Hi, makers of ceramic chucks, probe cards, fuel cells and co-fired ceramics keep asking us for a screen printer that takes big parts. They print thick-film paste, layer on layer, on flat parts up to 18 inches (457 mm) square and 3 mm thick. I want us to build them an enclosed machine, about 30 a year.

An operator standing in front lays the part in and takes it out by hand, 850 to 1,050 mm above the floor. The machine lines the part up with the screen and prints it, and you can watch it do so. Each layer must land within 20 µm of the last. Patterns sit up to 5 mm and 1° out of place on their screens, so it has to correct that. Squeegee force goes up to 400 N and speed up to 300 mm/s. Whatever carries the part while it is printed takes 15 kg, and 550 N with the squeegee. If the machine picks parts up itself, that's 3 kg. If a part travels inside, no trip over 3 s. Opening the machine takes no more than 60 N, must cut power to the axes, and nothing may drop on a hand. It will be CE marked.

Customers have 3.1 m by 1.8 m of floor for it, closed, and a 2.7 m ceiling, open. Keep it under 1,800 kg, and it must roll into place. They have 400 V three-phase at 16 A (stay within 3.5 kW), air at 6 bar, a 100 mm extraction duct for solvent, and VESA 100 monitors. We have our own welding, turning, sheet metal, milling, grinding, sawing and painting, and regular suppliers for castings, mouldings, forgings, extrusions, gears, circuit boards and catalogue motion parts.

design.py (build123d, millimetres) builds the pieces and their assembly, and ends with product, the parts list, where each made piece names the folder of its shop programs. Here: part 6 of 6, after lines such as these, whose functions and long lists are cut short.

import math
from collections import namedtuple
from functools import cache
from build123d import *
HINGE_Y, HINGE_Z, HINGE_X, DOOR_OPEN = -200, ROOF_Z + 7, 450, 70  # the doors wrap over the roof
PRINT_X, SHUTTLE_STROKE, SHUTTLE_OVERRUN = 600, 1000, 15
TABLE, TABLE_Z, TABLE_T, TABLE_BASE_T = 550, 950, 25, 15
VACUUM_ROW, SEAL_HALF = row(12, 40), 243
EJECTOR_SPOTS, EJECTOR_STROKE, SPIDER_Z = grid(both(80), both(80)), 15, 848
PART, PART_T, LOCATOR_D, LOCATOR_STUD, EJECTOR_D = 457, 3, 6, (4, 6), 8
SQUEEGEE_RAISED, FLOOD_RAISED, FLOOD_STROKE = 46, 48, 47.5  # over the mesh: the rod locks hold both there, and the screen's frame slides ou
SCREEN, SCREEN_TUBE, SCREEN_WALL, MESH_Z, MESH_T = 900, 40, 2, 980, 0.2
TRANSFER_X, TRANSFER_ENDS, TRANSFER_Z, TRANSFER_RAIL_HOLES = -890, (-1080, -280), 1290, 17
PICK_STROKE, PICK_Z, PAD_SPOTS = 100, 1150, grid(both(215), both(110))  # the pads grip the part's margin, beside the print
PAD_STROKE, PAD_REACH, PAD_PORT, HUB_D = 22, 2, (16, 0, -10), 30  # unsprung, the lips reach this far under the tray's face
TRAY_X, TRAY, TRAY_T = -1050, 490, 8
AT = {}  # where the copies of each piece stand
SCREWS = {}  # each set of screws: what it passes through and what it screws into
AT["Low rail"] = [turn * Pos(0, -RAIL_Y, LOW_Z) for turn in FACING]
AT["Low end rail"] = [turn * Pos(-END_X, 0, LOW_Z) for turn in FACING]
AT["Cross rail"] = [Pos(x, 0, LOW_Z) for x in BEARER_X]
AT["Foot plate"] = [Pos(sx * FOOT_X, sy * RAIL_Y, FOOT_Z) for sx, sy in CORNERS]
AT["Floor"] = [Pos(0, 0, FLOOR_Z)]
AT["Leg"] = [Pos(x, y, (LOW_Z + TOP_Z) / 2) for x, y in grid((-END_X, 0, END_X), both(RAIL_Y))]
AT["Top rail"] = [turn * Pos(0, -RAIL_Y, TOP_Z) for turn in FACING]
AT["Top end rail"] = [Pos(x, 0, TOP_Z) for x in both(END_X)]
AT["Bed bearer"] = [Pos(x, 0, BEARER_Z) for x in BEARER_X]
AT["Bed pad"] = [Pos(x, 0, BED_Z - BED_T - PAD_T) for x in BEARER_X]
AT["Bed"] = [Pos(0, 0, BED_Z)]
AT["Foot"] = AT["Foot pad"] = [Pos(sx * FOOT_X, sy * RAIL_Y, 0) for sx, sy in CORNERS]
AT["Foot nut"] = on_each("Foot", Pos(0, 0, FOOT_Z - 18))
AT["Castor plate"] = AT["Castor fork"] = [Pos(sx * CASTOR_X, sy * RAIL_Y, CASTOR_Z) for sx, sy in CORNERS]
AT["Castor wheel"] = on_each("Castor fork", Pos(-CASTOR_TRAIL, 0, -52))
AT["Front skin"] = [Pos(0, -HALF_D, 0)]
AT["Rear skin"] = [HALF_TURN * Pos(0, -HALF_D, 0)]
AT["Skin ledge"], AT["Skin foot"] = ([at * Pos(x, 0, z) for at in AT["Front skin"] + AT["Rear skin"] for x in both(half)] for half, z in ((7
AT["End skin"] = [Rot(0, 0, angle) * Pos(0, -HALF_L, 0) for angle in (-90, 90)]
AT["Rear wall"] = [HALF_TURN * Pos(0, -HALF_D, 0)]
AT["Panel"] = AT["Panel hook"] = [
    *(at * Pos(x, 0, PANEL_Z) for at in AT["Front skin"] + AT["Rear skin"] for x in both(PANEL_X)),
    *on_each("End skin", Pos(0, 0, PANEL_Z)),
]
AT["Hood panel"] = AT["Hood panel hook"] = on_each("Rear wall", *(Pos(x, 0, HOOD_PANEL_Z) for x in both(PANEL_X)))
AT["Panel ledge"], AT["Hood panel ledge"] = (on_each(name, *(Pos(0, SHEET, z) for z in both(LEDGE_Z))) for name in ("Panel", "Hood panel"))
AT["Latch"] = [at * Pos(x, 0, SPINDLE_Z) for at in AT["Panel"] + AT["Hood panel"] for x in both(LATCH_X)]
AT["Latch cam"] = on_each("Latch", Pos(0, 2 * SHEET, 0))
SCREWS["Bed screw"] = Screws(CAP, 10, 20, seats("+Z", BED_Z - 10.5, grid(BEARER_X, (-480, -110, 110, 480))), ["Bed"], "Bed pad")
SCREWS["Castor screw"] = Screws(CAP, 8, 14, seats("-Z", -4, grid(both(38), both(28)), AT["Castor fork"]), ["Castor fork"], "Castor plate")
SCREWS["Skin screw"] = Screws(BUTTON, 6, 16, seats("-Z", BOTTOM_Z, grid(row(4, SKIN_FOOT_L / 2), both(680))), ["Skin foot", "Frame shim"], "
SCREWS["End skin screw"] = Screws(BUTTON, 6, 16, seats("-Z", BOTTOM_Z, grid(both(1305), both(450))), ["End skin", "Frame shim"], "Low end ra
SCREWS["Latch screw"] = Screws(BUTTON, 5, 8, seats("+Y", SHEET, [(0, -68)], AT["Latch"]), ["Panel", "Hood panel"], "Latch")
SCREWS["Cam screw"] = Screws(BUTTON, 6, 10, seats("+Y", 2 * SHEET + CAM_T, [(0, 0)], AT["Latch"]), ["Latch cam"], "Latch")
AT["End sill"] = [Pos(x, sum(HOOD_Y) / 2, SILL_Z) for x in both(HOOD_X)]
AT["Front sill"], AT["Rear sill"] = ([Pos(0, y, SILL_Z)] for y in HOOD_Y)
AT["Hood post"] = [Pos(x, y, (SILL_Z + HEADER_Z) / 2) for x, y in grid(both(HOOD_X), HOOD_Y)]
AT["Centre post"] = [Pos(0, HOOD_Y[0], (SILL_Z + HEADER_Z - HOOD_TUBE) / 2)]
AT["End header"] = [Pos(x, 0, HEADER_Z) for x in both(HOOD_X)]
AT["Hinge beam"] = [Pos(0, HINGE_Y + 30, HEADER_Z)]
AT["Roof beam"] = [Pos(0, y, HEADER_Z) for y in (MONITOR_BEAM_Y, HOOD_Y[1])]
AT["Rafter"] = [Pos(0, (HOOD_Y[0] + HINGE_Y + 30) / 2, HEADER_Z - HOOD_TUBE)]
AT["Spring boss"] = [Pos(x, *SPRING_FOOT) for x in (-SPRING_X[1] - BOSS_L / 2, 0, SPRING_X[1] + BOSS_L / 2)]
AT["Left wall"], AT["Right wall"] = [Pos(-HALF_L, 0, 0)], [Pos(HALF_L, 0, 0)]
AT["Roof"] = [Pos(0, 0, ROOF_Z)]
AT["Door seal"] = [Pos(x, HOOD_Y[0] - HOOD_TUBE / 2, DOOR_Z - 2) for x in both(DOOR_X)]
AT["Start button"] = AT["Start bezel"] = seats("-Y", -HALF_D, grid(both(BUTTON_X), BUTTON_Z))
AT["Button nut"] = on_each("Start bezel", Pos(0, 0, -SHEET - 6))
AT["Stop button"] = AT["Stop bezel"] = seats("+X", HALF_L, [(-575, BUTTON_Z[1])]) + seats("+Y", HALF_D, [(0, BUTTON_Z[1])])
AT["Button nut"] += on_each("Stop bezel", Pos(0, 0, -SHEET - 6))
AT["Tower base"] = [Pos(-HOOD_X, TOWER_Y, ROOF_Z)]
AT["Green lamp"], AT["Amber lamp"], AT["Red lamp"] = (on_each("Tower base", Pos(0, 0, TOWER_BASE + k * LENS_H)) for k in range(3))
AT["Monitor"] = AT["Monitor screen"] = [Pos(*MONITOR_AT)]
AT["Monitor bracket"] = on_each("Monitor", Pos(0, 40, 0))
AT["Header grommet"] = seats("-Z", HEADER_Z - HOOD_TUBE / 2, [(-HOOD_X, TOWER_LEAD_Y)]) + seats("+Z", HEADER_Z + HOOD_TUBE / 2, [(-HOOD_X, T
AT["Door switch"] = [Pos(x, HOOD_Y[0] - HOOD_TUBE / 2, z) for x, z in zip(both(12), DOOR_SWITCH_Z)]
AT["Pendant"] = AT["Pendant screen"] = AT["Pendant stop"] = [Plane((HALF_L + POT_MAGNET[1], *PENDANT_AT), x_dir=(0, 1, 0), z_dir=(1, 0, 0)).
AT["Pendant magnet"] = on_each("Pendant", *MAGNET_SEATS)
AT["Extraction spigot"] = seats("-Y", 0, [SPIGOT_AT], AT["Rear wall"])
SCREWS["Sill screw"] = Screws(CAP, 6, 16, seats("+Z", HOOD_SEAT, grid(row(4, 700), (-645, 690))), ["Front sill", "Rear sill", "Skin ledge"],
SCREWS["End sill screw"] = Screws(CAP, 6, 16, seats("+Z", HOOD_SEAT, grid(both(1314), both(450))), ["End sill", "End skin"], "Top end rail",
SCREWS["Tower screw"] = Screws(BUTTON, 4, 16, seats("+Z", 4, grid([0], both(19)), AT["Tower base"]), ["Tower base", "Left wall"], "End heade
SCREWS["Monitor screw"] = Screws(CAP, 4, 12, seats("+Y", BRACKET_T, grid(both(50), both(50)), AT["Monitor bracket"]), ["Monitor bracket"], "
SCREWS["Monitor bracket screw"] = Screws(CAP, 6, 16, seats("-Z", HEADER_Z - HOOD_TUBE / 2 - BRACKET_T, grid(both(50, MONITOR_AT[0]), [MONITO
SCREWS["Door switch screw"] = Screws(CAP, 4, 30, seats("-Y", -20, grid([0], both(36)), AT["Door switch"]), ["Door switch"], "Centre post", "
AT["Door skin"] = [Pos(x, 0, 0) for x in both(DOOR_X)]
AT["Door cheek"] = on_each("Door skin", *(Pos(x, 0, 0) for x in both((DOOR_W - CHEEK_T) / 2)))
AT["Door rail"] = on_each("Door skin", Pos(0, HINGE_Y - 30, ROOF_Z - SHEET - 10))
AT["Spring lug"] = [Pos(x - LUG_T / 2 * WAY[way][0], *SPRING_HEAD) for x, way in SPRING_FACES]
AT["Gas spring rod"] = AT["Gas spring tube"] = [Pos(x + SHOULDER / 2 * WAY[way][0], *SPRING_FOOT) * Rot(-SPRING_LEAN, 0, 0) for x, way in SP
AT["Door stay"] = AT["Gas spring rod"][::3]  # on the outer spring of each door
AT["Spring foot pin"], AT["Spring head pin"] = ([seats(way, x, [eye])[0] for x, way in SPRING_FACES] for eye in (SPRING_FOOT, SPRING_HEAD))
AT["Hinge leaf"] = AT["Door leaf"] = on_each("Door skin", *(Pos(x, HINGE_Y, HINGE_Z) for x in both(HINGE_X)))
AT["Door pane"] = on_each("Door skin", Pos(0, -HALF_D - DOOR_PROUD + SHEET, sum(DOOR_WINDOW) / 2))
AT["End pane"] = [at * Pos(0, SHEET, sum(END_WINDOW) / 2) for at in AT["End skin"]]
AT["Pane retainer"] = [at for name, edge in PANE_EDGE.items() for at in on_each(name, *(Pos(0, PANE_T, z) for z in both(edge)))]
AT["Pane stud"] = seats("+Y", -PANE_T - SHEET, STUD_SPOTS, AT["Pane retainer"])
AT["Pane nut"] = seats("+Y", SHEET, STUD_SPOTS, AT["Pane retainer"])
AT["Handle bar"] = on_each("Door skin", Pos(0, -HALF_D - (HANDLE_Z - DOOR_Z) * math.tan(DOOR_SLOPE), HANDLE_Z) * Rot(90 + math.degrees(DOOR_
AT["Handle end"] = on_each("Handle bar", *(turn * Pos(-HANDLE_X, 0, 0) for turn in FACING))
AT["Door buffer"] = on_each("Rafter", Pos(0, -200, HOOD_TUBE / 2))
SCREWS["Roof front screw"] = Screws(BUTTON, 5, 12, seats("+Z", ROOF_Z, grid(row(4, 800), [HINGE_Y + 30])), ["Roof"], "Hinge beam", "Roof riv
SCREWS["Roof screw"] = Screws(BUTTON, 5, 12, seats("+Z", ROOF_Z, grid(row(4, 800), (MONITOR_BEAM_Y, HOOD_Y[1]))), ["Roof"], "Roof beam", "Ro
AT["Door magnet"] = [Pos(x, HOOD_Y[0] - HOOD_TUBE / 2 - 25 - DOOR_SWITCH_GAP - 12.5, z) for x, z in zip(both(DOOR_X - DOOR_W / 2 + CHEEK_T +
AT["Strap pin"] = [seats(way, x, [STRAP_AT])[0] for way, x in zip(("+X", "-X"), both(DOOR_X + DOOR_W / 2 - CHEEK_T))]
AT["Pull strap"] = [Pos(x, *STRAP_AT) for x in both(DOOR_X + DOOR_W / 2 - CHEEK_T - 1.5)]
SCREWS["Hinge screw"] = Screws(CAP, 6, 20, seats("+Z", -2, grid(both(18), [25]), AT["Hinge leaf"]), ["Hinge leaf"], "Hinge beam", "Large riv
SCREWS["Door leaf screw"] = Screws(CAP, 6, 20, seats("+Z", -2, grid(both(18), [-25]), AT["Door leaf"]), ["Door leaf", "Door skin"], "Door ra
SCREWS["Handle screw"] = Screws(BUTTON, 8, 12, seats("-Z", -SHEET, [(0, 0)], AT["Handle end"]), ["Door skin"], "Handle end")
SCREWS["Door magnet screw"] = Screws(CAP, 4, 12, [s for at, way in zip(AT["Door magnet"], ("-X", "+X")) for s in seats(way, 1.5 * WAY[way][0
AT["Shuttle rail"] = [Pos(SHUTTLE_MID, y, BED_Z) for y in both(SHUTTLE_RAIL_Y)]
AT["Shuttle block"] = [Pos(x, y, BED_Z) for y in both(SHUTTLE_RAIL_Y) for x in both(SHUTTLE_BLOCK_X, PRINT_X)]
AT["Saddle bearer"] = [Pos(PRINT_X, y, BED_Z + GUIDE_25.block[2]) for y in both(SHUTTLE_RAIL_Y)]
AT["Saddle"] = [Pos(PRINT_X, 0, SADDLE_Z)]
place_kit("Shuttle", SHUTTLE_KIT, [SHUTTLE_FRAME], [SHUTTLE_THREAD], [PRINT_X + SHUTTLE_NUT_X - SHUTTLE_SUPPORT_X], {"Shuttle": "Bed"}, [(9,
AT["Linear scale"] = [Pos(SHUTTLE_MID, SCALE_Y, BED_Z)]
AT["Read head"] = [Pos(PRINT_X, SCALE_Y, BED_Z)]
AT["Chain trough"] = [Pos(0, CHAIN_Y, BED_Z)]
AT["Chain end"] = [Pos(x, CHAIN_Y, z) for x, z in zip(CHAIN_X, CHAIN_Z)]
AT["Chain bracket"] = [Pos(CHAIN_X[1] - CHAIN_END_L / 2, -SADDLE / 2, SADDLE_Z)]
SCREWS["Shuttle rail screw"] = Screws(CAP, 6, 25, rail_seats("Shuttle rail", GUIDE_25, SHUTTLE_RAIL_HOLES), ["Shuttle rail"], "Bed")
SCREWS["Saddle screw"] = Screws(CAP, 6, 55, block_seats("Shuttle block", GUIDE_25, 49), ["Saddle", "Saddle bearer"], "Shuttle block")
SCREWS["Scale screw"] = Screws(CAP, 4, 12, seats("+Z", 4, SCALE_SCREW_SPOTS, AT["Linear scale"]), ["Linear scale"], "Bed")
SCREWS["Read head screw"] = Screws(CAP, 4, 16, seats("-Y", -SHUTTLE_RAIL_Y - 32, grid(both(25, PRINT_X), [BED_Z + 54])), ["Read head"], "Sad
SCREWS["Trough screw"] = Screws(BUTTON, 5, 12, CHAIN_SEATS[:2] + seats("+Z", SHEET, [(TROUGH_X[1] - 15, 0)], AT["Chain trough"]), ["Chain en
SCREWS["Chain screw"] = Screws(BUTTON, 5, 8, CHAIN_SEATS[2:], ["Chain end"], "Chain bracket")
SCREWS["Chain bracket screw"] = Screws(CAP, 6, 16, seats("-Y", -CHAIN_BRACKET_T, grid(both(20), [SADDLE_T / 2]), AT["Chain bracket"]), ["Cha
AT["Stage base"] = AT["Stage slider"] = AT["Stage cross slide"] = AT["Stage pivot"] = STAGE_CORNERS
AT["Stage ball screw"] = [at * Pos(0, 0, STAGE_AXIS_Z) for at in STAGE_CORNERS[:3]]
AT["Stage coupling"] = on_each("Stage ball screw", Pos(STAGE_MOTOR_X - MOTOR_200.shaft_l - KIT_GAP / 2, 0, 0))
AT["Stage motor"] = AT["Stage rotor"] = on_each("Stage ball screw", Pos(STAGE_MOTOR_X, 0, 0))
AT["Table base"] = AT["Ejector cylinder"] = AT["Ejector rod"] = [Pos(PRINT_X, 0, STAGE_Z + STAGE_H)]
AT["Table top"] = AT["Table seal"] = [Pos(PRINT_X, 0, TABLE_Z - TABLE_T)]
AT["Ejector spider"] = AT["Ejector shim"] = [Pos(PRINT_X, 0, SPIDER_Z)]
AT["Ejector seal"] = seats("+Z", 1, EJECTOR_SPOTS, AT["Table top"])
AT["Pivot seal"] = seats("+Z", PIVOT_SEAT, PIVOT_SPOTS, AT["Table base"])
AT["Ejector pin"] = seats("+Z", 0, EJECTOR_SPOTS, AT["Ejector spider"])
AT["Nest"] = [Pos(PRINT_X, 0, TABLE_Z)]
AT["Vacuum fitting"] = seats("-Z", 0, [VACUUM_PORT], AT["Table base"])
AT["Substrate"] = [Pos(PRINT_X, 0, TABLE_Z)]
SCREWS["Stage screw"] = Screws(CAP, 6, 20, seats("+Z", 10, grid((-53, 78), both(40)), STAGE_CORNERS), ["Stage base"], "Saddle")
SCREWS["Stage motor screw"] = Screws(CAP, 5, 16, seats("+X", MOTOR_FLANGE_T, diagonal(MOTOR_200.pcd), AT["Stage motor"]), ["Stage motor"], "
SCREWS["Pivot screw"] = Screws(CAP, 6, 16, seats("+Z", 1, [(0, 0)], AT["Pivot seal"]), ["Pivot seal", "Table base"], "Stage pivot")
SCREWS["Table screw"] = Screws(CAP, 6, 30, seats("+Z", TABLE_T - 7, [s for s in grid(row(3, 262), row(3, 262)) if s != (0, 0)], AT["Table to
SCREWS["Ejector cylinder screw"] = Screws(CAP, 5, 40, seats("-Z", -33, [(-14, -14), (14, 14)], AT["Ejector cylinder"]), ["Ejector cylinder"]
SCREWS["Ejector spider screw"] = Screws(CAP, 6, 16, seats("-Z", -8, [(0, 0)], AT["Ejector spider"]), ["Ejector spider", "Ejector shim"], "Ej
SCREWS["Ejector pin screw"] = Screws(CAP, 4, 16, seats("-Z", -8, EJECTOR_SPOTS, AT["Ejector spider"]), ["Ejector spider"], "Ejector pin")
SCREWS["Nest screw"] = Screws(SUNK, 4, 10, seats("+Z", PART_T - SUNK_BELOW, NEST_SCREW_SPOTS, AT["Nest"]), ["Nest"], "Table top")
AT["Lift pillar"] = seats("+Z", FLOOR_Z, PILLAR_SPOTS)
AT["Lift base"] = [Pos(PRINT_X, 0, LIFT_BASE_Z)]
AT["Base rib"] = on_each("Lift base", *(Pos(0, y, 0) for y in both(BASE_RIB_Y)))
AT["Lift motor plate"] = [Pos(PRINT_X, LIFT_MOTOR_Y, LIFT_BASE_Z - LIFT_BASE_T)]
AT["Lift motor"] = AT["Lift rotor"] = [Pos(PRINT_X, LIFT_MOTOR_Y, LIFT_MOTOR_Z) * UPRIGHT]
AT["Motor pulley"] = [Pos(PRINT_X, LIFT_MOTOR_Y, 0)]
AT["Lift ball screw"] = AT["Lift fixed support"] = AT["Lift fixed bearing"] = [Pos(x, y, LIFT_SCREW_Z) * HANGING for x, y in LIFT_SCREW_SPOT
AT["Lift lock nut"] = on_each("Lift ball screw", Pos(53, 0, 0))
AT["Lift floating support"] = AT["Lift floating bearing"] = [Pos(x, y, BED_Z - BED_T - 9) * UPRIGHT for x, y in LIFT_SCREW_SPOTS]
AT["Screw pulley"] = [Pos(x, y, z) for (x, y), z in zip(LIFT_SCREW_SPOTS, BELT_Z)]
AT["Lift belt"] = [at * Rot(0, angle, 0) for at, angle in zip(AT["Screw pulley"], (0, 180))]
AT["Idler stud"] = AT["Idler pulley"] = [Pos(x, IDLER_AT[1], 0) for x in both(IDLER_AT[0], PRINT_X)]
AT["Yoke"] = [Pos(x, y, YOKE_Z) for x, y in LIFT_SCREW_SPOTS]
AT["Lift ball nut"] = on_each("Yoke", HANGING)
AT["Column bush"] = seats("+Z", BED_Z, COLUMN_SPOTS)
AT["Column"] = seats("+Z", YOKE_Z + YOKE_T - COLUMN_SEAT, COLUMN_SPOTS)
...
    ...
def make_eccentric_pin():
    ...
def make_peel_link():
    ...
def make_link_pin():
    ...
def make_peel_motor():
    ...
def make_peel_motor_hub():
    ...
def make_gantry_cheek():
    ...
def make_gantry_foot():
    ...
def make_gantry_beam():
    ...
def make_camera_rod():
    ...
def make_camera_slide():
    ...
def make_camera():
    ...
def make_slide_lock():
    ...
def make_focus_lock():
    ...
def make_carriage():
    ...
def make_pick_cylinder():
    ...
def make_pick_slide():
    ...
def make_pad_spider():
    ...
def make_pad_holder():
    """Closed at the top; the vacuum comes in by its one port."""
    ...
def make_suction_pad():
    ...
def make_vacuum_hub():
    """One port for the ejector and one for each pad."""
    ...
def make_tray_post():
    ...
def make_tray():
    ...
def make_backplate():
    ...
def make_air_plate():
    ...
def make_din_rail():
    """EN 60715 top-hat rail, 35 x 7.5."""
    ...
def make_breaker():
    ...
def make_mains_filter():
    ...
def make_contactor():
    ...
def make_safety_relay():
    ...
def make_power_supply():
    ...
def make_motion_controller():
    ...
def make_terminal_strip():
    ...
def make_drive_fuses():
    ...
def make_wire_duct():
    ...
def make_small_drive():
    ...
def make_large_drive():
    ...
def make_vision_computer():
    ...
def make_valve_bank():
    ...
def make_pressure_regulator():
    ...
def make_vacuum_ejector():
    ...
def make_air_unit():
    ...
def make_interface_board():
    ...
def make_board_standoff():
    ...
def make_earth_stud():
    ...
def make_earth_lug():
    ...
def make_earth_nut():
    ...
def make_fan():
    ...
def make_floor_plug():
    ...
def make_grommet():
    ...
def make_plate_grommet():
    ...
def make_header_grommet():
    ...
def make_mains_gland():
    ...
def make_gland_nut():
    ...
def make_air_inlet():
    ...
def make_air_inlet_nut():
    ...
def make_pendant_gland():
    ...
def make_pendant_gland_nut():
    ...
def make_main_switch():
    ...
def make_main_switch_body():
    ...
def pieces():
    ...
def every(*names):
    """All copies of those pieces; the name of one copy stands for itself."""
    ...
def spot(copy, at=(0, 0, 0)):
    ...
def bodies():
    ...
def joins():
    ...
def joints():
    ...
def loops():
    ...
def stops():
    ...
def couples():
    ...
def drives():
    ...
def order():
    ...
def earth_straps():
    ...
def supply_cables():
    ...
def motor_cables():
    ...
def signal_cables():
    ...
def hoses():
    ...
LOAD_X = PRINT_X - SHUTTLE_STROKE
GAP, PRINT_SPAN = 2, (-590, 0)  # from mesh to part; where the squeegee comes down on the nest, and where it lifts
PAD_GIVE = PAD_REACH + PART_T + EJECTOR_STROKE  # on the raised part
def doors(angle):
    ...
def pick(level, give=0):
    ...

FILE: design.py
SHOW = [
    {"move": {**doors(DOOR_OPEN), "shuttle": -SHUTTLE_STROKE, "lift": 150, "transfer": TRAY_X - TRANSFER_X}, "seconds": 1.1},
    {"move": pick(-PICK_STROKE, PAD_REACH), "seconds": 0.3},
    {"move": pick(0), "seconds": 0.3},
    {"move": {"transfer": LOAD_X - TRANSFER_X, "ejector": EJECTOR_STROKE}, "seconds": 0.7},
    {"move": pick(-PICK_STROKE, PAD_GIVE), "seconds": 0.4},
    {"move": {**pick(0), "ejector": 0}, "seconds": 0.4},
    {"move": {"transfer": 0, "align U": 7, "align V": -3, "align W": 6, "flood blade": -FLOOD_STROKE}, "seconds": 0.5},
    {"move": {"shuttle": 0, "print stroke": PRINT_SPAN[0]}, "seconds": 1.1},
    {"move": {"lift": TABLE_Z + PART_T + GAP - MESH_Z, "flood blade": 0, "squeegee": -SQUEEGEE_RAISED - GAP}, "seconds": 0.7},
    {"move": {"print stroke": sum(PRINT_SPAN) / 2}, "seconds": 0.6, "steady": True},
    {"move": {"print stroke": PRINT_SPAN[1], "peel-off": 40}, "seconds": 0.6, "steady": True},
    {"move": {"squeegee": 0, "lift": 0, "align U": 0, "align V": 0, "align W": 0}, "seconds": 0.5},
    {"move": {"peel-off": 0, **doors(0)}, "seconds": 0.8},
]


if __name__ == "__main__":
    assembly = Compound(children=[
        *[at * make_low_rail() for at in AT["Low rail"]],  # Low rail
        *[at * make_low_end_rail() for at in AT["Low end rail"]],  # Low end rail
        *[at * make_cross_rail() for at in AT["Cross rail"]],  # Cross rail
        *[at * make_foot_plate() for at in AT["Foot plate"]],  # Foot plate
        AT["Floor"][0] * make_floor(),  # Floor-1
        *[at * make_leg() for at in AT["Leg"]],  # Leg
        *[at * make_top_rail() for at in AT["Top rail"]],  # Top rail
        *[at * make_top_end_rail() for at in AT["Top end rail"]],  # Top end rail
        *[at * make_bed_bearer() for at in AT["Bed bearer"]],  # Bed bearer
        *[at * make_bed_pad() for at in AT["Bed pad"]],  # Bed pad
        AT["Bed"][0] * make_bed(),  # Bed-1
        *[at * make_foot() for at in AT["Foot"]],  # Foot
        *[at * make_foot_pad() for at in AT["Foot pad"]],  # Foot pad
        *[at * make_foot_nut() for at in AT["Foot nut"]],  # Foot nut
        *[at * make_castor_plate() for at in AT["Castor plate"]],  # Castor plate
        *[at * make_castor_fork() for at in AT["Castor fork"]],  # Castor fork
        *[at * make_castor_wheel() for at in AT["Castor wheel"]],  # Castor wheel
        AT["Front skin"][0] * make_front_skin(),  # Front skin-1
        AT["Rear skin"][0] * make_rear_skin(),  # Rear skin-1
        *[at * make_skin_ledge() for at in AT["Skin ledge"]],  # Skin ledge
        *[at * make_skin_foot() for at in AT["Skin foot"]],  # Skin foot
        *[at * make_end_skin() for at in AT["End skin"]],  # End skin
        AT["Rear wall"][0] * make_rear_wall(),  # Rear wall-1
        *[at * make_panel() for at in AT["Panel"]],  # Panel
        *[at * make_panel_hook() for at in AT["Panel hook"]],  # Panel hook
        *[at * make_hood_panel() for at in AT["Hood panel"]],  # Hood panel
        *[at * make_hood_panel_hook() for at in AT["Hood panel hook"]],  # Hood panel hook
        *[at * make_panel_ledge() for at in AT["Panel ledge"]],  # Panel ledge
        *[at * make_hood_panel_ledge() for at in AT["Hood panel ledge"]],  # Hood panel ledge
        *[at * make_latch() for at in AT["Latch"]],  # Latch
        *[at * make_latch_cam() for at in AT["Latch cam"]],  # Latch cam
        *[at * make_end_sill() for at in AT["End sill"]],  # End sill
        AT["Front sill"][0] * make_front_sill(),  # Front sill-1
        AT["Rear sill"][0] * make_rear_sill(),  # Rear sill-1
        *[at * make_hood_post() for at in AT["Hood post"]],  # Hood post
        AT["Centre post"][0] * make_centre_post(),  # Centre post-1
        *[at * make_end_header() for at in AT["End header"]],  # End header
        AT["Hinge beam"][0] * make_hinge_beam(),  # Hinge beam-1
        *[at * make_roof_beam() for at in AT["Roof beam"]],  # Roof beam
        AT["Rafter"][0] * make_rafter(),  # Rafter-1
        *[at * make_spring_boss() for at in AT["Spring boss"]],  # Spring boss
        AT["Left wall"][0] * make_left_wall(),  # Left wall-1
        AT["Right wall"][0] * make_right_wall(),  # Right wall-1
        AT["Roof"][0] * make_roof(),  # Roof-1
        *[at * make_door_seal() for at in AT["Door seal"]],  # Door seal
        *[at * make_start_button() for at in AT["Start button"]],  # Start button
        *[at * make_start_bezel() for at in AT["Start bezel"]],  # Start bezel
        *[at * make_button_nut() for at in AT["Button nut"]],  # Button nut
        *[at * make_stop_button() for at in AT["Stop button"]],  # Stop button
        *[at * make_stop_bezel() for at in AT["Stop bezel"]],  # Stop bezel

        AT["Tower base"][0] * make_tower_base(),  # Tower base-1
        AT["Green lamp"][0] * make_green_lamp(),  # Green lamp-1
        AT["Amber lamp"][0] * make_amber_lamp(),  # Amber lamp-1
        AT["Red lamp"][0] * make_red_lamp(),  # Red lamp-1
        AT["Monitor"][0] * make_monitor(),  # Monitor-1
        AT["Monitor screen"][0] * make_monitor_screen(),  # Monitor screen-1
        AT["Monitor bracket"][0] * make_monitor_bracket(),  # Monitor bracket-1
        *[at * make_header_grommet() for at in AT["Header grommet"]],  # Header grommet
        *[at * make_door_switch() for at in AT["Door switch"]],  # Door switch
        AT["Pendant"][0] * make_pendant(),  # Pendant-1
        AT["Pendant screen"][0] * make_pendant_screen(),  # Pendant screen-1
        AT["Pendant stop"][0] * make_pendant_stop(),  # Pendant stop-1
        *[at * make_pendant_magnet() for at in AT["Pendant magnet"]],  # Pendant magnet
        AT["Extraction spigot"][0] * make_extraction_spigot(),  # Extraction spigot-1
        *[at * make_door_skin() for at in AT["Door skin"]],  # Door skin
        *[at * make_door_cheek() for at in AT["Door cheek"]],  # Door cheek
        *[at * make_door_rail() for at in AT["Door rail"]],  # Door rail
        *[at * make_spring_lug() for at in AT["Spring lug"]],  # Spring lug
        *[at * make_gas_spring_rod() for at in AT["Gas spring rod"]],  # Gas spring rod
        *[at * make_gas_spring_tube() for at in AT["Gas spring tube"]],  # Gas spring tube
        *[at * make_door_stay() for at in AT["Door stay"]],  # Door stay
        *[at * make_spring_foot_pin() for at in AT["Spring foot pin"]],  # Spring foot pin
        *[at * make_spring_head_pin() for at in AT["Spring head pin"]],  # Spring head pin
        *[at * make_hinge_leaf() for at in AT["Hinge leaf"]],  # Hinge leaf
        *[at * make_door_leaf() for at in AT["Door leaf"]],  # Door leaf
        *[at * make_door_pane() for at in AT["Door pane"]],  # Door pane
        *[at * make_end_pane() for at in AT["End pane"]],  # End pane
        *[at * make_pane_retainer() for at in AT["Pane retainer"]],  # Pane retainer
        *[at * make_pane_stud() for at in AT["Pane stud"]],  # Pane stud
        *[at * make_pane_nut() for at in AT["Pane nut"]],  # Pane nut
        *[at * make_handle_bar() for at in AT["Handle bar"]],  # Handle bar
        *[at * make_handle_end() for at in AT["Handle end"]],  # Handle end
        AT["Door buffer"][0] * make_door_buffer(),  # Door buffer-1
        *[at * make_door_magnet() for at in AT["Door magnet"]],  # Door magnet
        *[at * make_strap_pin() for at in AT["Strap pin"]],  # Strap pin
        *[at * make_pull_strap() for at in AT["Pull strap"]],  # Pull strap
        *[at * make_shuttle_rail() for at in AT["Shuttle rail"]],  # Shuttle rail
        *[at * make_shuttle_block() for at in AT["Shuttle block"]],  # Shuttle block
        *[at * make_saddle_bearer() for at in AT["Saddle bearer"]],  # Saddle bearer
        AT["Saddle"][0] * make_saddle(),  # Saddle-1
        AT["Shuttle motor bracket"][0] * make_shuttle_motor_bracket(),  # Shuttle motor bracket-1
        AT["Shuttle fixed support"][0] * make_shuttle_fixed_support(),  # Shuttle fixed support-1
        AT["Shuttle fixed bearing"][0] * make_shuttle_fixed_bearing(),  # Shuttle fixed bearing-1
        AT["Shuttle lock nut"][0] * make_shuttle_lock_nut(),  # Shuttle lock nut-1
        AT["Shuttle coupling"][0] * make_shuttle_coupling(),  # Shuttle coupling-1
        AT["Shuttle motor"][0] * make_shuttle_motor(),  # Shuttle motor-1
        AT["Shuttle rotor"][0] * make_shuttle_rotor(),  # Shuttle rotor-1
        AT["Shuttle support riser"][0] * make_shuttle_support_riser(),  # Shuttle support riser-1
        AT["Shuttle floating support"][0] * make_shuttle_floating_support(),  # Shuttle floating support-1
        AT["Shuttle floating bearing"][0] * make_shuttle_floating_bearing(),  # Shuttle floating bearing-1
        *[at * make_shuttle_buffer() for at in AT["Shuttle buffer"]],  # Shuttle buffer
        AT["Shuttle nut housing"][0] * make_shuttle_nut_housing(),  # Shuttle nut housing-1
        AT["Shuttle ball screw"][0] * make_shuttle_ball_screw(),  # Shuttle ball screw-1
        AT["Shuttle ball nut"][0] * make_shuttle_ball_nut(),  # Shuttle ball nut-1
        AT["Linear scale"][0] * make_linear_scale(),  # Linear scale-1
        AT["Read head"][0] * make_read_head(),  # Read head-1
        AT["Chain trough"][0] * make_chain_trough(),  # Chain trough-1
        *[at * make_chain_end() for at in AT["Chain end"]],  # Chain end
        AT["Chain bracket"][0] * make_chain_bracket(),  # Chain bracket-1
        *[at * make_stage_base() for at in AT["Stage base"]],  # Stage base
        *[at * make_stage_slider() for at in AT["Stage slider"]],  # Stage slider
        *[at * make_stage_cross_slide() for at in AT["Stage cross slide"]],  # Stage cross slide
        *[at * make_stage_pivot() for at in AT["Stage pivot"]],  # Stage pivot
        *[at * make_stage_ball_screw() for at in AT["Stage ball screw"]],  # Stage ball screw
        *[at * make_stage_coupling() for at in AT["Stage coupling"]],  # Stage coupling
        *[at * make_stage_motor() for at in AT["Stage motor"]],  # Stage motor
        *[at * make_stage_rotor() for at in AT["Stage rotor"]],  # Stage rotor
        AT["Table base"][0] * make_table_base(),  # Table base-1
        AT["Ejector cylinder"][0] * make_ejector_cylinder(),  # Ejector cylinder-1
        AT["Ejector rod"][0] * make_ejector_rod(),  # Ejector rod-1
        AT["Table top"][0] * make_table_top(),  # Table top-1
        AT["Table seal"][0] * make_table_seal(),  # Table seal-1
        AT["Ejector spider"][0] * make_ejector_spider(),  # Ejector spider-1
        AT["Ejector shim"][0] * make_ejector_shim(),  # Ejector shim-1
        *[at * make_ejector_seal() for at in AT["Ejector seal"]],  # Ejector seal
        *[at * make_pivot_seal() for at in AT["Pivot seal"]],  # Pivot seal
        *[at * make_ejector_pin() for at in AT["Ejector pin"]],  # Ejector pin
        AT["Nest"][0] * make_nest(),  # Nest-1
        AT["Vacuum fitting"][0] * make_vacuum_fitting(),  # Vacuum fitting-1
        AT["Substrate"][0] * make_substrate(),  # Substrate-1
        *[at * make_lift_pillar() for at in AT["Lift pillar"]],  # Lift pillar
        AT["Lift base"][0] * make_lift_base(),  # Lift base-1
        *[at * make_base_rib() for at in AT["Base rib"]],  # Base rib
        AT["Lift motor plate"][0] * make_lift_motor_plate(),  # Lift motor plate-1
        AT["Lift motor"][0] * make_lift_motor(),  # Lift motor-1
        AT["Lift rotor"][0] * make_lift_rotor(),  # Lift rotor-1
        AT["Motor pulley"][0] * make_motor_pulley(),  # Motor pulley-1
        *[at * make_lift_ball_screw() for at in AT["Lift ball screw"]],  # Lift ball screw
        *[at * make_lift_fixed_support() for at in AT["Lift fixed support"]],  # Lift fixed support
        *[at * make_lift_fixed_bearing() for at in AT["Lift fixed bearing"]],  # Lift fixed bearing
        *[at * make_lift_lock_nut() for at in AT["Lift lock nut"]],  # Lift lock nut
        *[at * make_lift_floating_support() for at in AT["Lift floating support"]],  # Lift floating support
        *[at * make_lift_floating_bearing() for at in AT["Lift floating bearing"]],  # Lift floating bearing
        *[at * make_screw_pulley() for at in AT["Screw pulley"]],  # Screw pulley
        *[at * make_lift_belt() for at in AT["Lift belt"]],  # Lift belt
        *[at * make_idler_stud() for at in AT["Idler stud"]],  # Idler stud
        *[at * make_idler_pulley() for at in AT["Idler pulley"]],  # Idler pulley
        *[at * make_yoke() for at in AT["Yoke"]],  # Yoke
        *[at * make_lift_ball_nut() for at in AT["Lift ball nut"]],  # Lift ball nut
        *[at * make_column_bush() for at in AT["Column bush"]],  # Column bush
        *[at * make_column() for at in AT["Column"]],  # Column
        *[at * make_column_shim() for at in AT["Column shim"]],  # Column shim
        *[at * make_lift_switch() for at in AT["Lift switch"]],  # Lift switch
        *[at * make_bumper() for at in AT["Bumper"]],  # Bumper
        AT["Left beam"][0] * make_left_beam(),  # Left beam-1
        AT["Right beam"][0] * make_right_beam(),  # Right beam-1
        *[at * make_beam_web() for at in AT["Beam web"]],  # Beam web
        *[at * make_beam_cover() for at in AT["Beam cover"]],  # Beam cover
        *[at * make_cross_plate() for at in AT["Cross plate"]],  # Cross plate
        *[at * make_slide_motor_bracket() for at in AT["Slide motor bracket"]],  # Slide motor bracket
        *[at * make_slide_fixed_support() for at in AT["Slide fixed support"]],  # Slide fixed support
        *[at * make_slide_fixed_bearing() for at in AT["Slide fixed bearing"]],  # Slide fixed bearing
        *[at * make_slide_lock_nut() for at in AT["Slide lock nut"]],  # Slide lock nut
        *[at * make_slide_coupling() for at in AT["Slide coupling"]],  # Slide coupling
        *[at * make_slide_motor() for at in AT["Slide motor"]],  # Slide motor
        *[at * make_slide_rotor() for at in AT["Slide rotor"]],  # Slide rotor
        *[at * make_slide_support_riser() for at in AT["Slide support riser"]],  # Slide support riser
        *[at * make_slide_floating_support() for at in AT["Slide floating support"]],  # Slide floating support
        *[at * make_slide_floating_bearing() for at in AT["Slide floating bearing"]],  # Slide floating bearing
        *[at * make_slide_buffer() for at in AT["Slide buffer"]],  # Slide buffer
        *[at * make_slide_nut_housing() for at in AT["Slide nut housing"]],  # Slide nut housing
        AT["Print ball screw"][0] * make_print_ball_screw(),  # Print ball screw-1
        AT["Print ball nut"][0] * make_print_ball_nut(),  # Print ball nut-1
        AT["Transfer ball screw"][0] * make_transfer_ball_screw(),  # Transfer ball screw-1
        AT["Transfer ball nut"][0] * make_transfer_ball_nut(),  # Transfer ball nut-1
        *[at * make_print_riser() for at in AT["Print riser"]],  # Print riser
        *[at * make_print_rail() for at in AT["Print rail"]],  # Print rail
        *[at * make_print_block() for at in AT["Print block"]],  # Print block
        AT["Transfer riser"][0] * make_transfer_riser(),  # Transfer riser-1
        AT["Transfer rail"][0] * make_transfer_rail(),  # Transfer rail-1
        *[at * make_transfer_block() for at in AT["Transfer block"]],  # Transfer block
        *[at * make_limit_switch() for at in AT["Limit switch"]],  # Limit switch
        AT["Bridge"][0] * make_bridge(),  # Bridge-1
        *[at * make_bridge_rib() for at in AT["Bridge rib"]],  # Bridge rib
        AT["Squeegee cylinder"][0] * make_squeegee_cylinder(),  # Squeegee cylinder-1
        AT["Blade cylinder"][0] * make_blade_cylinder(),  # Blade cylinder-1
        AT["Squeegee rod"][0] * make_squeegee_rod(),  # Squeegee rod-1
        AT["Blade slide"][0] * make_blade_slide(),  # Blade slide-1
        *[at * make_rod_lock() for at in AT["Rod lock"]],  # Rod lock
        *[at * make_depth_stop() for at in AT["Depth stop"]],  # Depth stop
        *[at * make_depth_lock_nut() for at in AT["Depth lock nut"]],  # Depth lock nut
        AT["Clevis"][0] * make_clevis(),  # Clevis-1
        AT["Flood hanger"][0] * make_flood_hanger(),  # Flood hanger-1
        *[at * make_guide_shaft() for at in AT["Guide shaft"]],  # Guide shaft
        *[at * make_guide_bush() for at in AT["Guide bush"]],  # Guide bush
        AT["Rocker"][0] * make_rocker(),  # Rocker-1
        AT["Rocker pin"][0] * make_rocker_pin(),  # Rocker pin-1
        AT["Squeegee holder"][0] * make_squeegee_holder(),  # Squeegee holder-1
        AT["Squeegee clamp"][0] * make_squeegee_clamp(),  # Squeegee clamp-1
        AT["Squeegee"][0] * make_squeegee(),  # Squeegee-1
        *[at * make_tilt_lug() for at in AT["Tilt lug"]],  # Tilt lug
        AT["Flood blade"][0] * make_flood_blade(),  # Flood blade-1
        *[at * make_screen_rail() for at in AT["Screen rail"]],  # Screen rail
        *[at * make_screen_bar() for at in AT["Screen bar"]],  # Screen bar
        *[at * make_screen_stop() for at in AT["Screen stop"]],  # Screen stop
        AT["Screen mesh"][0] * make_screen_mesh(),  # Screen mesh-1
        *[at * make_screen_tube() for at in AT["Screen tube"]],  # Screen tube
        *[at * make_screen_clamp() for at in AT["Screen clamp"]],  # Screen clamp
        *[at * make_screen_pusher() for at in AT["Screen pusher"]],  # Screen pusher
        *[at * make_pivot_bush() for at in AT["Pivot bush"]],  # Pivot bush
        *[at * make_pivot_inner_ring() for at in AT["Pivot inner ring"]],  # Pivot inner ring
        *[at * make_pivot_outer_ring() for at in AT["Pivot outer ring"]],  # Pivot outer ring
        AT["Pivot spring"][0] * make_pivot_spring(),  # Pivot spring-1
        *[at * make_pivot_hanger() for at in AT["Pivot hanger"]],  # Pivot hanger
        AT["Peel shaft"][0] * make_peel_shaft(),  # Peel shaft-1
        *[at * make_shaft_hanger() for at in AT["Shaft hanger"]],  # Shaft hanger
        *[at * make_shaft_bush() for at in AT["Shaft bush"]],  # Shaft bush
        *[at * make_eccentric() for at in AT["Eccentric"]],  # Eccentric
        *[at * make_eccentric_pin() for at in AT["Eccentric pin"]],  # Eccentric pin
        *[at * make_peel_link() for at in AT["Peel link"]],  # Peel link
        *[at * make_link_pin() for at in AT["Link pin"]],  # Link pin
        AT["Peel motor"][0] * make_peel_motor(),  # Peel motor-1
        AT["Peel motor hub"][0] * make_peel_motor_hub(),  # Peel motor hub-1
        *[at * make_gantry_cheek() for at in AT["Gantry cheek"]],  # Gantry cheek
        *[at * make_gantry_foot() for at in AT["Gantry foot"]],  # Gantry foot
        AT["Gantry beam"][0] * make_gantry_beam(),  # Gantry beam-1
        *[at * make_camera_rod() for at in AT["Camera rod"]],  # Camera rod
        *[at * make_camera_slide() for at in AT["Camera slide"]],  # Camera slide
        *[at * make_camera() for at in AT["Camera"]],  # Camera
        *[at * make_slide_lock() for at in AT["Slide lock"]],  # Slide lock
        *[at * make_focus_lock() for at in AT["Focus lock"]],  # Focus lock
        AT["Carriage"][0] * make_carriage(),  # Carriage-1
        AT["Pick cylinder"][0] * make_pick_cylinder(),  # Pick cylinder-1
        AT["Pick slide"][0] * make_pick_slide(),  # Pick slide-1
        AT["Pad spider"][0] * make_pad_spider(),  # Pad spider-1
        *[at * make_pad_holder() for at in AT["Pad holder"]],  # Pad holder
        *[at * make_suction_pad() for at in AT["Suction pad"]],  # Suction pad
        AT["Vacuum hub"][0] * make_vacuum_hub(),  # Vacuum hub-1
        *[at * make_tray_post() for at in AT["Tray post"]],  # Tray post
        AT["Tray"][0] * make_tray(),  # Tray-1
        *[at * make_locating_pin() for at in AT["Locating pin"]],  # Locating pin
        *[at * make_dowel() for at in AT["Dowel"]],  # Dowel
        *[at * make_speed_controller() for at in AT["Speed controller"]],  # Speed controller
        AT["Backplate"][0] * make_backplate(),  # Backplate-1
        AT["Air plate"][0] * make_air_plate(),  # Air plate-1
        AT["DIN rail"][0] * make_din_rail(),  # DIN rail-1
        AT["Breaker"][0] * make_breaker(),  # Breaker-1
        AT["Mains filter"][0] * make_mains_filter(),  # Mains filter-1
        *[at * make_contactor() for at in AT["Contactor"]],  # Contactor
        *[at * make_safety_relay() for at in AT["Safety relay"]],  # Safety relay
        AT["Power supply"][0] * make_power_supply(),  # Power supply-1
        AT["Motion controller"][0] * make_motion_controller(),  # Motion controller-1
        AT["Terminal strip"][0] * make_terminal_strip(),  # Terminal strip-1
        AT["Drive fuses"][0] * make_drive_fuses(),  # Drive fuses-1
        AT["Wire duct"][0] * make_wire_duct(),  # Wire duct-1
        *[at * make_small_drive() for at in AT["Small drive"]],  # Small drive
        *[at * make_large_drive() for at in AT["Large drive"]],  # Large drive
        AT["Vision computer"][0] * make_vision_computer(),  # Vision computer-1
        AT["Interface board"][0] * make_interface_board(),  # Interface board-1
        *[at * make_board_standoff() for at in AT["Board standoff"]],  # Board standoff
        AT["Air unit"][0] * make_air_unit(),  # Air unit-1
        AT["Valve bank"][0] * make_valve_bank(),  # Valve bank-1
        AT["Pressure regulator"][0] * make_pressure_regulator(),  # Pressure regulator-1
        AT["Vacuum ejector"][0] * make_vacuum_ejector(),  # Vacuum ejector-1
        *[at * make_fan() for at in AT["Fan"]],  # Fan
        *[at * make_floor_plug() for at in AT["Floor plug"]],  # Floor plug
        *[at * make_grommet() for at in AT["Grommet"]],  # Grommet
        *[at * make_plate_grommet() for at in AT["Plate grommet"]],  # Plate grommet
        AT["Main switch"][0] * make_main_switch(),  # Main switch-1
        AT["Mains gland"][0] * make_mains_gland(),  # Mains gland-1
        AT["Air inlet"][0] * make_air_inlet(),  # Air inlet-1
        AT["Pendant gland"][0] * make_pendant_gland(),  # Pendant gland-1
        AT["Main switch body"][0] * make_main_switch_body(),  # Main switch body-1
        AT["Gland nut"][0] * make_gland_nut(),  # Gland nut-1
        AT["Air inlet nut"][0] * make_air_inlet_nut(),  # Air inlet nut-1
        AT["Pendant gland nut"][0] * make_pendant_gland_nut(),  # Pendant gland nut-1
        *[at * make_frame_shim() for at in AT["Frame shim"]],  # Frame shim

        *[at * make_large_rivet_nut() for at in AT["Large rivet nut"]],  # Large rivet nut
        *[at * make_small_long_rivet_nut() for at in AT["Small long rivet nut"]],  # Small long rivet nut
        *[at * make_small_rivet_nut() for at in AT["Small rivet nut"]],  # Small rivet nut
        *[at * make_roof_rivet_nut() for at in AT["Roof rivet nut"]],  # Roof rivet nut
        *[at * make_large_long_rivet_nut() for at in AT["Large long rivet nut"]],  # Large long rivet nut
        *[at * make_sheet_rivet_nut() for at in AT["Sheet rivet nut"]],  # Sheet rivet nut
        *[at * make_earth_lug() for at in AT["Earth lug"]],  # Earth lug
        *[at * make_earth_stud() for at in AT["Earth stud"]],  # Earth stud
        *[at * make_earth_nut() for at in AT["Earth nut"]],  # Earth nut
        *[at * screw("Bed screw") for at in SCREWS["Bed screw"].seats],  # Bed screw
        *[at * screw("Castor screw") for at in SCREWS["Castor screw"].seats],  # Castor screw
        *[at * screw("Skin screw") for at in SCREWS["Skin screw"].seats],  # Skin screw
        *[at * screw("End skin screw") for at in SCREWS["End skin screw"].seats],  # End skin screw
        *[at * screw("Latch screw") for at in SCREWS["Latch screw"].seats],  # Latch screw
        *[at * screw("Cam screw") for at in SCREWS["Cam screw"].seats],  # Cam screw
        *[at * screw("Sill screw") for at in SCREWS["Sill screw"].seats],  # Sill screw
        *[at * screw("End sill screw") for at in SCREWS["End sill screw"].seats],  # End sill screw
        *[at * screw("Tower screw") for at in SCREWS["Tower screw"].seats],  # Tower screw
        *[at * screw("Monitor screw") for at in SCREWS["Monitor screw"].seats],  # Monitor screw
        *[at * screw("Monitor bracket screw") for at in SCREWS["Monitor bracket screw"].seats],  # Monitor bracket screw
        *[at * screw("Door switch screw") for at in SCREWS["Door switch screw"].seats],  # Door switch screw
        *[at * screw("Roof front screw") for at in SCREWS["Roof front screw"].seats],  # Roof front screw
        *[at * screw("Roof screw") for at in SCREWS["Roof screw"].seats],  # Roof screw
        *[at * screw("Hinge screw") for at in SCREWS["Hinge screw"].seats],  # Hinge screw
        *[at * screw("Door leaf screw") for at in SCREWS["Door leaf screw"].seats],  # Door leaf screw
        *[at * screw("Handle screw") for at in SCREWS["Handle screw"].seats],  # Handle screw
        *[at * screw("Door magnet screw") for at in SCREWS["Door magnet screw"].seats],  # Door magnet screw
        *[at * screw("Shuttle support screw") for at in SCREWS["Shuttle support screw"].seats],  # Shuttle support screw
        *[at * screw("Shuttle bracket screw") for at in SCREWS["Shuttle bracket screw"].seats],  # Shuttle bracket screw
        *[at * screw("Shuttle nut screw") for at in SCREWS["Shuttle nut screw"].seats],  # Shuttle nut screw
        *[at * screw("Shuttle housing screw") for at in SCREWS["Shuttle housing screw"].seats],  # Shuttle housing screw
        *[at * screw("Shuttle motor screw") for at in SCREWS["Shuttle motor screw"].seats],  # Shuttle motor screw
        *[at * screw("Shuttle rail screw") for at in SCREWS["Shuttle rail screw"].seats],  # Shuttle rail screw
        *[at * screw("Saddle screw") for at in SCREWS["Saddle screw"].seats],  # Saddle screw
        *[at * screw("Scale screw") for at in SCREWS["Scale screw"].seats],  # Scale screw
        *[at * screw("Read head screw") for at in SCREWS["Read head screw"].seats],  # Read head screw
        *[at * screw("Trough screw") for at in SCREWS["Trough screw"].seats],  # Trough screw
        *[at * screw("Chain screw") for at in SCREWS["Chain screw"].seats],  # Chain screw
        *[at * screw("Chain bracket screw") for at in SCREWS["Chain bracket screw"].seats],  # Chain bracket screw
        *[at * screw("Stage screw") for at in SCREWS["Stage screw"].seats],  # Stage screw
        *[at * screw("Stage motor screw") for at in SCREWS["Stage motor screw"].seats],  # Stage motor screw
        *[at * screw("Pivot screw") for at in SCREWS["Pivot screw"].seats],  # Pivot screw
        *[at * screw("Table screw") for at in SCREWS["Table screw"].seats],  # Table screw
        *[at * screw("Ejector cylinder screw") for at in SCREWS["Ejector cylinder screw"].seats],  # Ejector cylinder screw
        SCREWS["Ejector spider screw"].seats[0] * screw("Ejector spider screw"),  # Ejector spider screw-1
        *[at * screw("Ejector pin screw") for at in SCREWS["Ejector pin screw"].seats],  # Ejector pin screw
        *[at * screw("Nest screw") for at in SCREWS["Nest screw"].seats],  # Nest screw
        *[at * screw("Lift base screw") for at in SCREWS["Lift base screw"].seats],  # Lift base screw
        *[at * screw("Base rib screw") for at in SCREWS["Base rib screw"].seats],  # Base rib screw
        *[at * screw("Tension screw") for at in SCREWS["Tension screw"].seats],  # Tension screw
        *[at * screw("Lift motor screw") for at in SCREWS["Lift motor screw"].seats],  # Lift motor screw
        *[at * screw("Lift support screw") for at in SCREWS["Lift support screw"].seats],  # Lift support screw
        *[at * screw("Lift steady screw") for at in SCREWS["Lift steady screw"].seats],  # Lift steady screw
        *[at * screw("Lift nut screw") for at in SCREWS["Lift nut screw"].seats],  # Lift nut screw
        *[at * screw("Bush screw") for at in SCREWS["Bush screw"].seats],  # Bush screw
        *[at * screw("Yoke screw") for at in SCREWS["Yoke screw"].seats],  # Yoke screw
        *[at * screw("Column screw") for at in SCREWS["Column screw"].seats],  # Column screw
        *[at * screw("Idler screw") for at in SCREWS["Idler screw"].seats],  # Idler screw
        *[at * screw("Bed bumper screw") for at in SCREWS["Bed bumper screw"].seats],  # Bed bumper screw
        *[at * screw("Lift bumper screw") for at in SCREWS["Lift bumper screw"].seats],  # Lift bumper screw
        *[at * screw("Web screw") for at in SCREWS["Web screw"].seats],  # Web screw
        *[at * screw("Left beam screw") for at in SCREWS["Left beam screw"].seats],  # Left beam screw
        *[at * screw("Right beam screw") for at in SCREWS["Right beam screw"].seats],  # Right beam screw
        *[at * screw("Web end screw") for at in SCREWS["Web end screw"].seats],  # Web end screw
        *[at * screw("Cover screw") for at in SCREWS["Cover screw"].seats],  # Cover screw
        *[at * screw("Print support screw") for at in SCREWS["Print support screw"].seats],  # Print support screw
        *[at * screw("Print bracket screw") for at in SCREWS["Print bracket screw"].seats],  # Print bracket screw
        *[at * screw("Print nut screw") for at in SCREWS["Print nut screw"].seats],  # Print nut screw
        *[at * screw("Print housing screw") for at in SCREWS["Print housing screw"].seats],  # Print housing screw
        *[at * screw("Transfer support screw") for at in SCREWS["Transfer support screw"].seats],  # Transfer support screw
        *[at * screw("Transfer bracket screw") for at in SCREWS["Transfer bracket screw"].seats],  # Transfer bracket screw
        *[at * screw("Transfer nut screw") for at in SCREWS["Transfer nut screw"].seats],  # Transfer nut screw
        *[at * screw("Transfer housing screw") for at in SCREWS["Transfer housing screw"].seats],  # Transfer housing screw
        *[at * screw("Slide motor screw") for at in SCREWS["Slide motor screw"].seats],  # Slide motor screw
        *[at * screw("Shuttle switch screw") for at in SCREWS["Shuttle switch screw"].seats],  # Shuttle switch screw
        *[at * screw("Print switch screw") for at in SCREWS["Print switch screw"].seats],  # Print switch screw
        *[at * screw("Transfer switch screw") for at in SCREWS["Transfer switch screw"].seats],  # Transfer switch screw
        *[at * screw("Left rail screw") for at in SCREWS["Left rail screw"].seats],  # Left rail screw
        *[at * screw("Right rail screw") for at in SCREWS["Right rail screw"].seats],  # Right rail screw
        *[at * screw("Transfer rail screw") for at in SCREWS["Transfer rail screw"].seats],  # Transfer rail screw
        *[at * screw("Bridge screw") for at in SCREWS["Bridge screw"].seats],  # Bridge screw
        *[at * screw("Carriage screw") for at in SCREWS["Carriage screw"].seats],  # Carriage screw
        *[at * screw("Rib screw") for at in SCREWS["Rib screw"].seats],  # Rib screw
        *[at * screw("Blade cylinder screw") for at in SCREWS["Blade cylinder screw"].seats],  # Blade cylinder screw
        *[at * screw("Squeegee cylinder screw") for at in SCREWS["Squeegee cylinder screw"].seats],  # Squeegee cylinder screw
        SCREWS["Squeegee rod screw"].seats[0] * screw("Squeegee rod screw"),  # Squeegee rod screw-1
        *[at * screw("Guide shaft screw") for at in SCREWS["Guide shaft screw"].seats],  # Guide shaft screw
        *[at * screw("Guide bush screw") for at in SCREWS["Guide bush screw"].seats],  # Guide bush screw
        *[at * screw("Blade lock screw") for at in SCREWS["Blade lock screw"].seats],  # Blade lock screw
        *[at * screw("Blade mount screw") for at in SCREWS["Blade mount screw"].seats],  # Blade mount screw
        *[at * screw("Tilt screw") for at in SCREWS["Tilt screw"].seats],  # Tilt screw
        *[at * screw("Tilt lock screw") for at in SCREWS["Tilt lock screw"].seats],  # Tilt lock screw
        *[at * screw("Lug screw") for at in SCREWS["Lug screw"].seats],  # Lug screw
        *[at * screw("Squeegee screw") for at in SCREWS["Squeegee screw"].seats],  # Squeegee screw
        *[at * screw("Flood blade screw") for at in SCREWS["Flood blade screw"].seats],  # Flood blade screw
        *[at * screw("Screen bar screw") for at in SCREWS["Screen bar screw"].seats],  # Screen bar screw
        *[at * screw("Screen clamp screw") for at in SCREWS["Screen clamp screw"].seats],  # Screen clamp screw
        *[at * screw("Pivot pin") for at in SCREWS["Pivot pin"].seats],  # Pivot pin
        *[at * screw("Pivot hanger screw") for at in SCREWS["Pivot hanger screw"].seats],  # Pivot hanger screw
        *[at * screw("Shaft hanger screw") for at in SCREWS["Shaft hanger screw"].seats],  # Shaft hanger screw
        *[at * screw("Peel motor screw") for at in SCREWS["Peel motor screw"].seats],  # Peel motor screw
        *[at * screw("Gantry foot screw") for at in SCREWS["Gantry foot screw"].seats],  # Gantry foot screw
        *[at * screw("Cheek screw") for at in SCREWS["Cheek screw"].seats],  # Cheek screw
        *[at * screw("Gantry beam screw") for at in SCREWS["Gantry beam screw"].seats],  # Gantry beam screw
        *[at * screw("Camera rod screw") for at in SCREWS["Camera rod screw"].seats],  # Camera rod screw
        *[at * screw("Pick cylinder screw") for at in SCREWS["Pick cylinder screw"].seats],  # Pick cylinder screw
        *[at * screw("Pad spider screw") for at in SCREWS["Pad spider screw"].seats],  # Pad spider screw
        *[at * screw("Tray screw") for at in SCREWS["Tray screw"].seats],  # Tray screw
        *[at * screw("Pick lock screw") for at in SCREWS["Pick lock screw"].seats],  # Pick lock screw
        *[at * screw("Plate foot screw") for at in SCREWS["Plate foot screw"].seats],  # Plate foot screw
        *[at * screw("Plate head screw") for at in SCREWS["Plate head screw"].seats],  # Plate head screw
        *[at * screw("DIN rail screw") for at in SCREWS["DIN rail screw"].seats],  # DIN rail screw
        *[at * screw("Duct screw") for at in SCREWS["Duct screw"].seats],  # Duct screw
        *[at * screw("Drive screw") for at in SCREWS["Drive screw"].seats],  # Drive screw
        *[at * screw("Air unit screw") for at in SCREWS["Air unit screw"].seats],  # Air unit screw
        *[at * screw("Board screw") for at in SCREWS["Board screw"].seats],  # Board screw
        *[at * screw("Fan screw") for at in SCREWS["Fan screw"].seats],  # Fan screw
    ])

    product = {
        "name": "Enclosed screen printer for 18-inch electronic parts",
        "yearly": 30,
        "pieces": pieces(),
        "bodies": bodies(),
        "joins": joins(),

        "joints": joints(),
        "loops": loops(),
        "stops": stops(),
        "couples": couples(),
        "bends": [["Screen mesh-1", copy] for copy in every("Squeegee", "Substrate", "Nest", "Table top")],
        "drives": drives(),
        "tools": [
            {"on": "Table top-1", "at": [PRINT_X, 0, TABLE_Z], "payload_kg": 15},
            {"on": "Pad spider-1", "at": [TRANSFER_X, 0, TABLE_Z - PAD_REACH + PICK_STROKE], "payload_kg": 3},
        ],
        "carries": [{"on": ["Table top-1"], "newtons": 550}],  # the payload and the squeegee's force
        # Supply: 3 x 400 V and N, 16 A, by the gland, the main switch, the breaker and the filter. The filters leak more than 3.5 mA, so two earth cores
        #   go from the gland to a stud on the backplate and another on the floor.
        #   Straps take earth on to the terminal strip, the frame, the hood, each panel and each door; skins, roof and bed are bonded by their screws, on masked faces.
        #   230 V, 8.5 A on each phase: through two contactors in series to the drive fuses, 6 A for a small drive and 10 A for a large one, and by a lead of its own to each drive.
        #     L1: shuttle, U, V. L2: lift, W, peel-off. L3: print stroke, transfer, power supply.
        #   24 V, 11.3 A of 20: from the power supply by the fuses of the terminal strip: 6.3 A for the computer with its monitor and cameras (3.3 A), 6.3 A for the drives' logic and the peel-off's brake (4.3 A),
        #     and 2 A each for the safety relays, controller, interface board, pendant, sensors and fans.
        #   5 V, 0.2 A: from the shuttle's drive to the read head.
        # Safety: the stop buttons on the right wall, the rear wall and the pendant go to relay 1, which drops the contactors and relay 2. The door switches go to relay 2, which drops
        #   the drives' torque-off inputs, the lift's brake and the dump valve, once the drives have braked; they keep their mains, so that a door can be opened for every part.
        #   With the pendant's key at setting, its enabling switch stands in for the doors, at creep speed. On each post the upper button resets and the lower one starts.
        # Air, 5 to 7 bar: from the air unit to the valve bank, and on by the regulator to the squeegee's valve: 400 N at 5.5 bar.
        #   The rod locks hang on the dumped supply: they shut as it falls under 3 bar, while 0.6 bar still carries each head.
        #   The ejector's valve stays as it is set, and its check valve keeps the air in that holds the pins up.
        #   The vacuum ejector is fed ahead of the dump valve, so that the table and the pads keep their grip at a stop. So are the detented valves of the screen's pushers and clamps,
        #   which stay as they are set and are worked from the pendant with the doors open; vented, their springs free the screen.
        # Each motor has one cable for its phases, earth and encoder; the peel-off's also feeds its brake, which its drive sets when its torque goes off. Small drives 1 to 6 (2.8 A, 9 A peak): U, V, W, print stroke, peel-off, transfer.
        #   Large drives 1 and 2 (5.5 A, 17 A peak): shuttle and lift. The lift's brake (24 V, 0.4 A) is fed by the interface board's relay
        #   through safety relay 2, so that a stop or an open door sets it whatever the controller does.
        # The interface board drives the valve bank and the signal tower. The computer feeds the cameras and the monitor by their cables.
        # By the terminal strip, the limit switches, reed switches, start buttons and pendant reach the controller, the stop buttons and door switches the safety relays.
        # The saddle's lines lie in the energy chain; those of the print frame, the bridge and the carriage stand in free loops. The ties that hold the runs are not drawn
        "cables": supply_cables() + earth_straps() + motor_cables() + signal_cables() + hoses(),
        "order": order(),
        "show": SHOW,
        "spec": {
            "grams": 1_400_000,
            "volts": 400,
            "watts": 3500,
            "flows": [{"of": "air", "bar": 1, "in": spot("Table top-1", (VACUUM_ROW[0], VACUUM_ROW[0], TABLE_T - 2)), "out": spot("Vacuum fitting-1", (0, 0, 18)), "open": {"ejector": EJECTOR_STROKE}, "bore": 2}],
            "mates": [["Monitor bracket-1", "VESA 100"]],
        },
    }
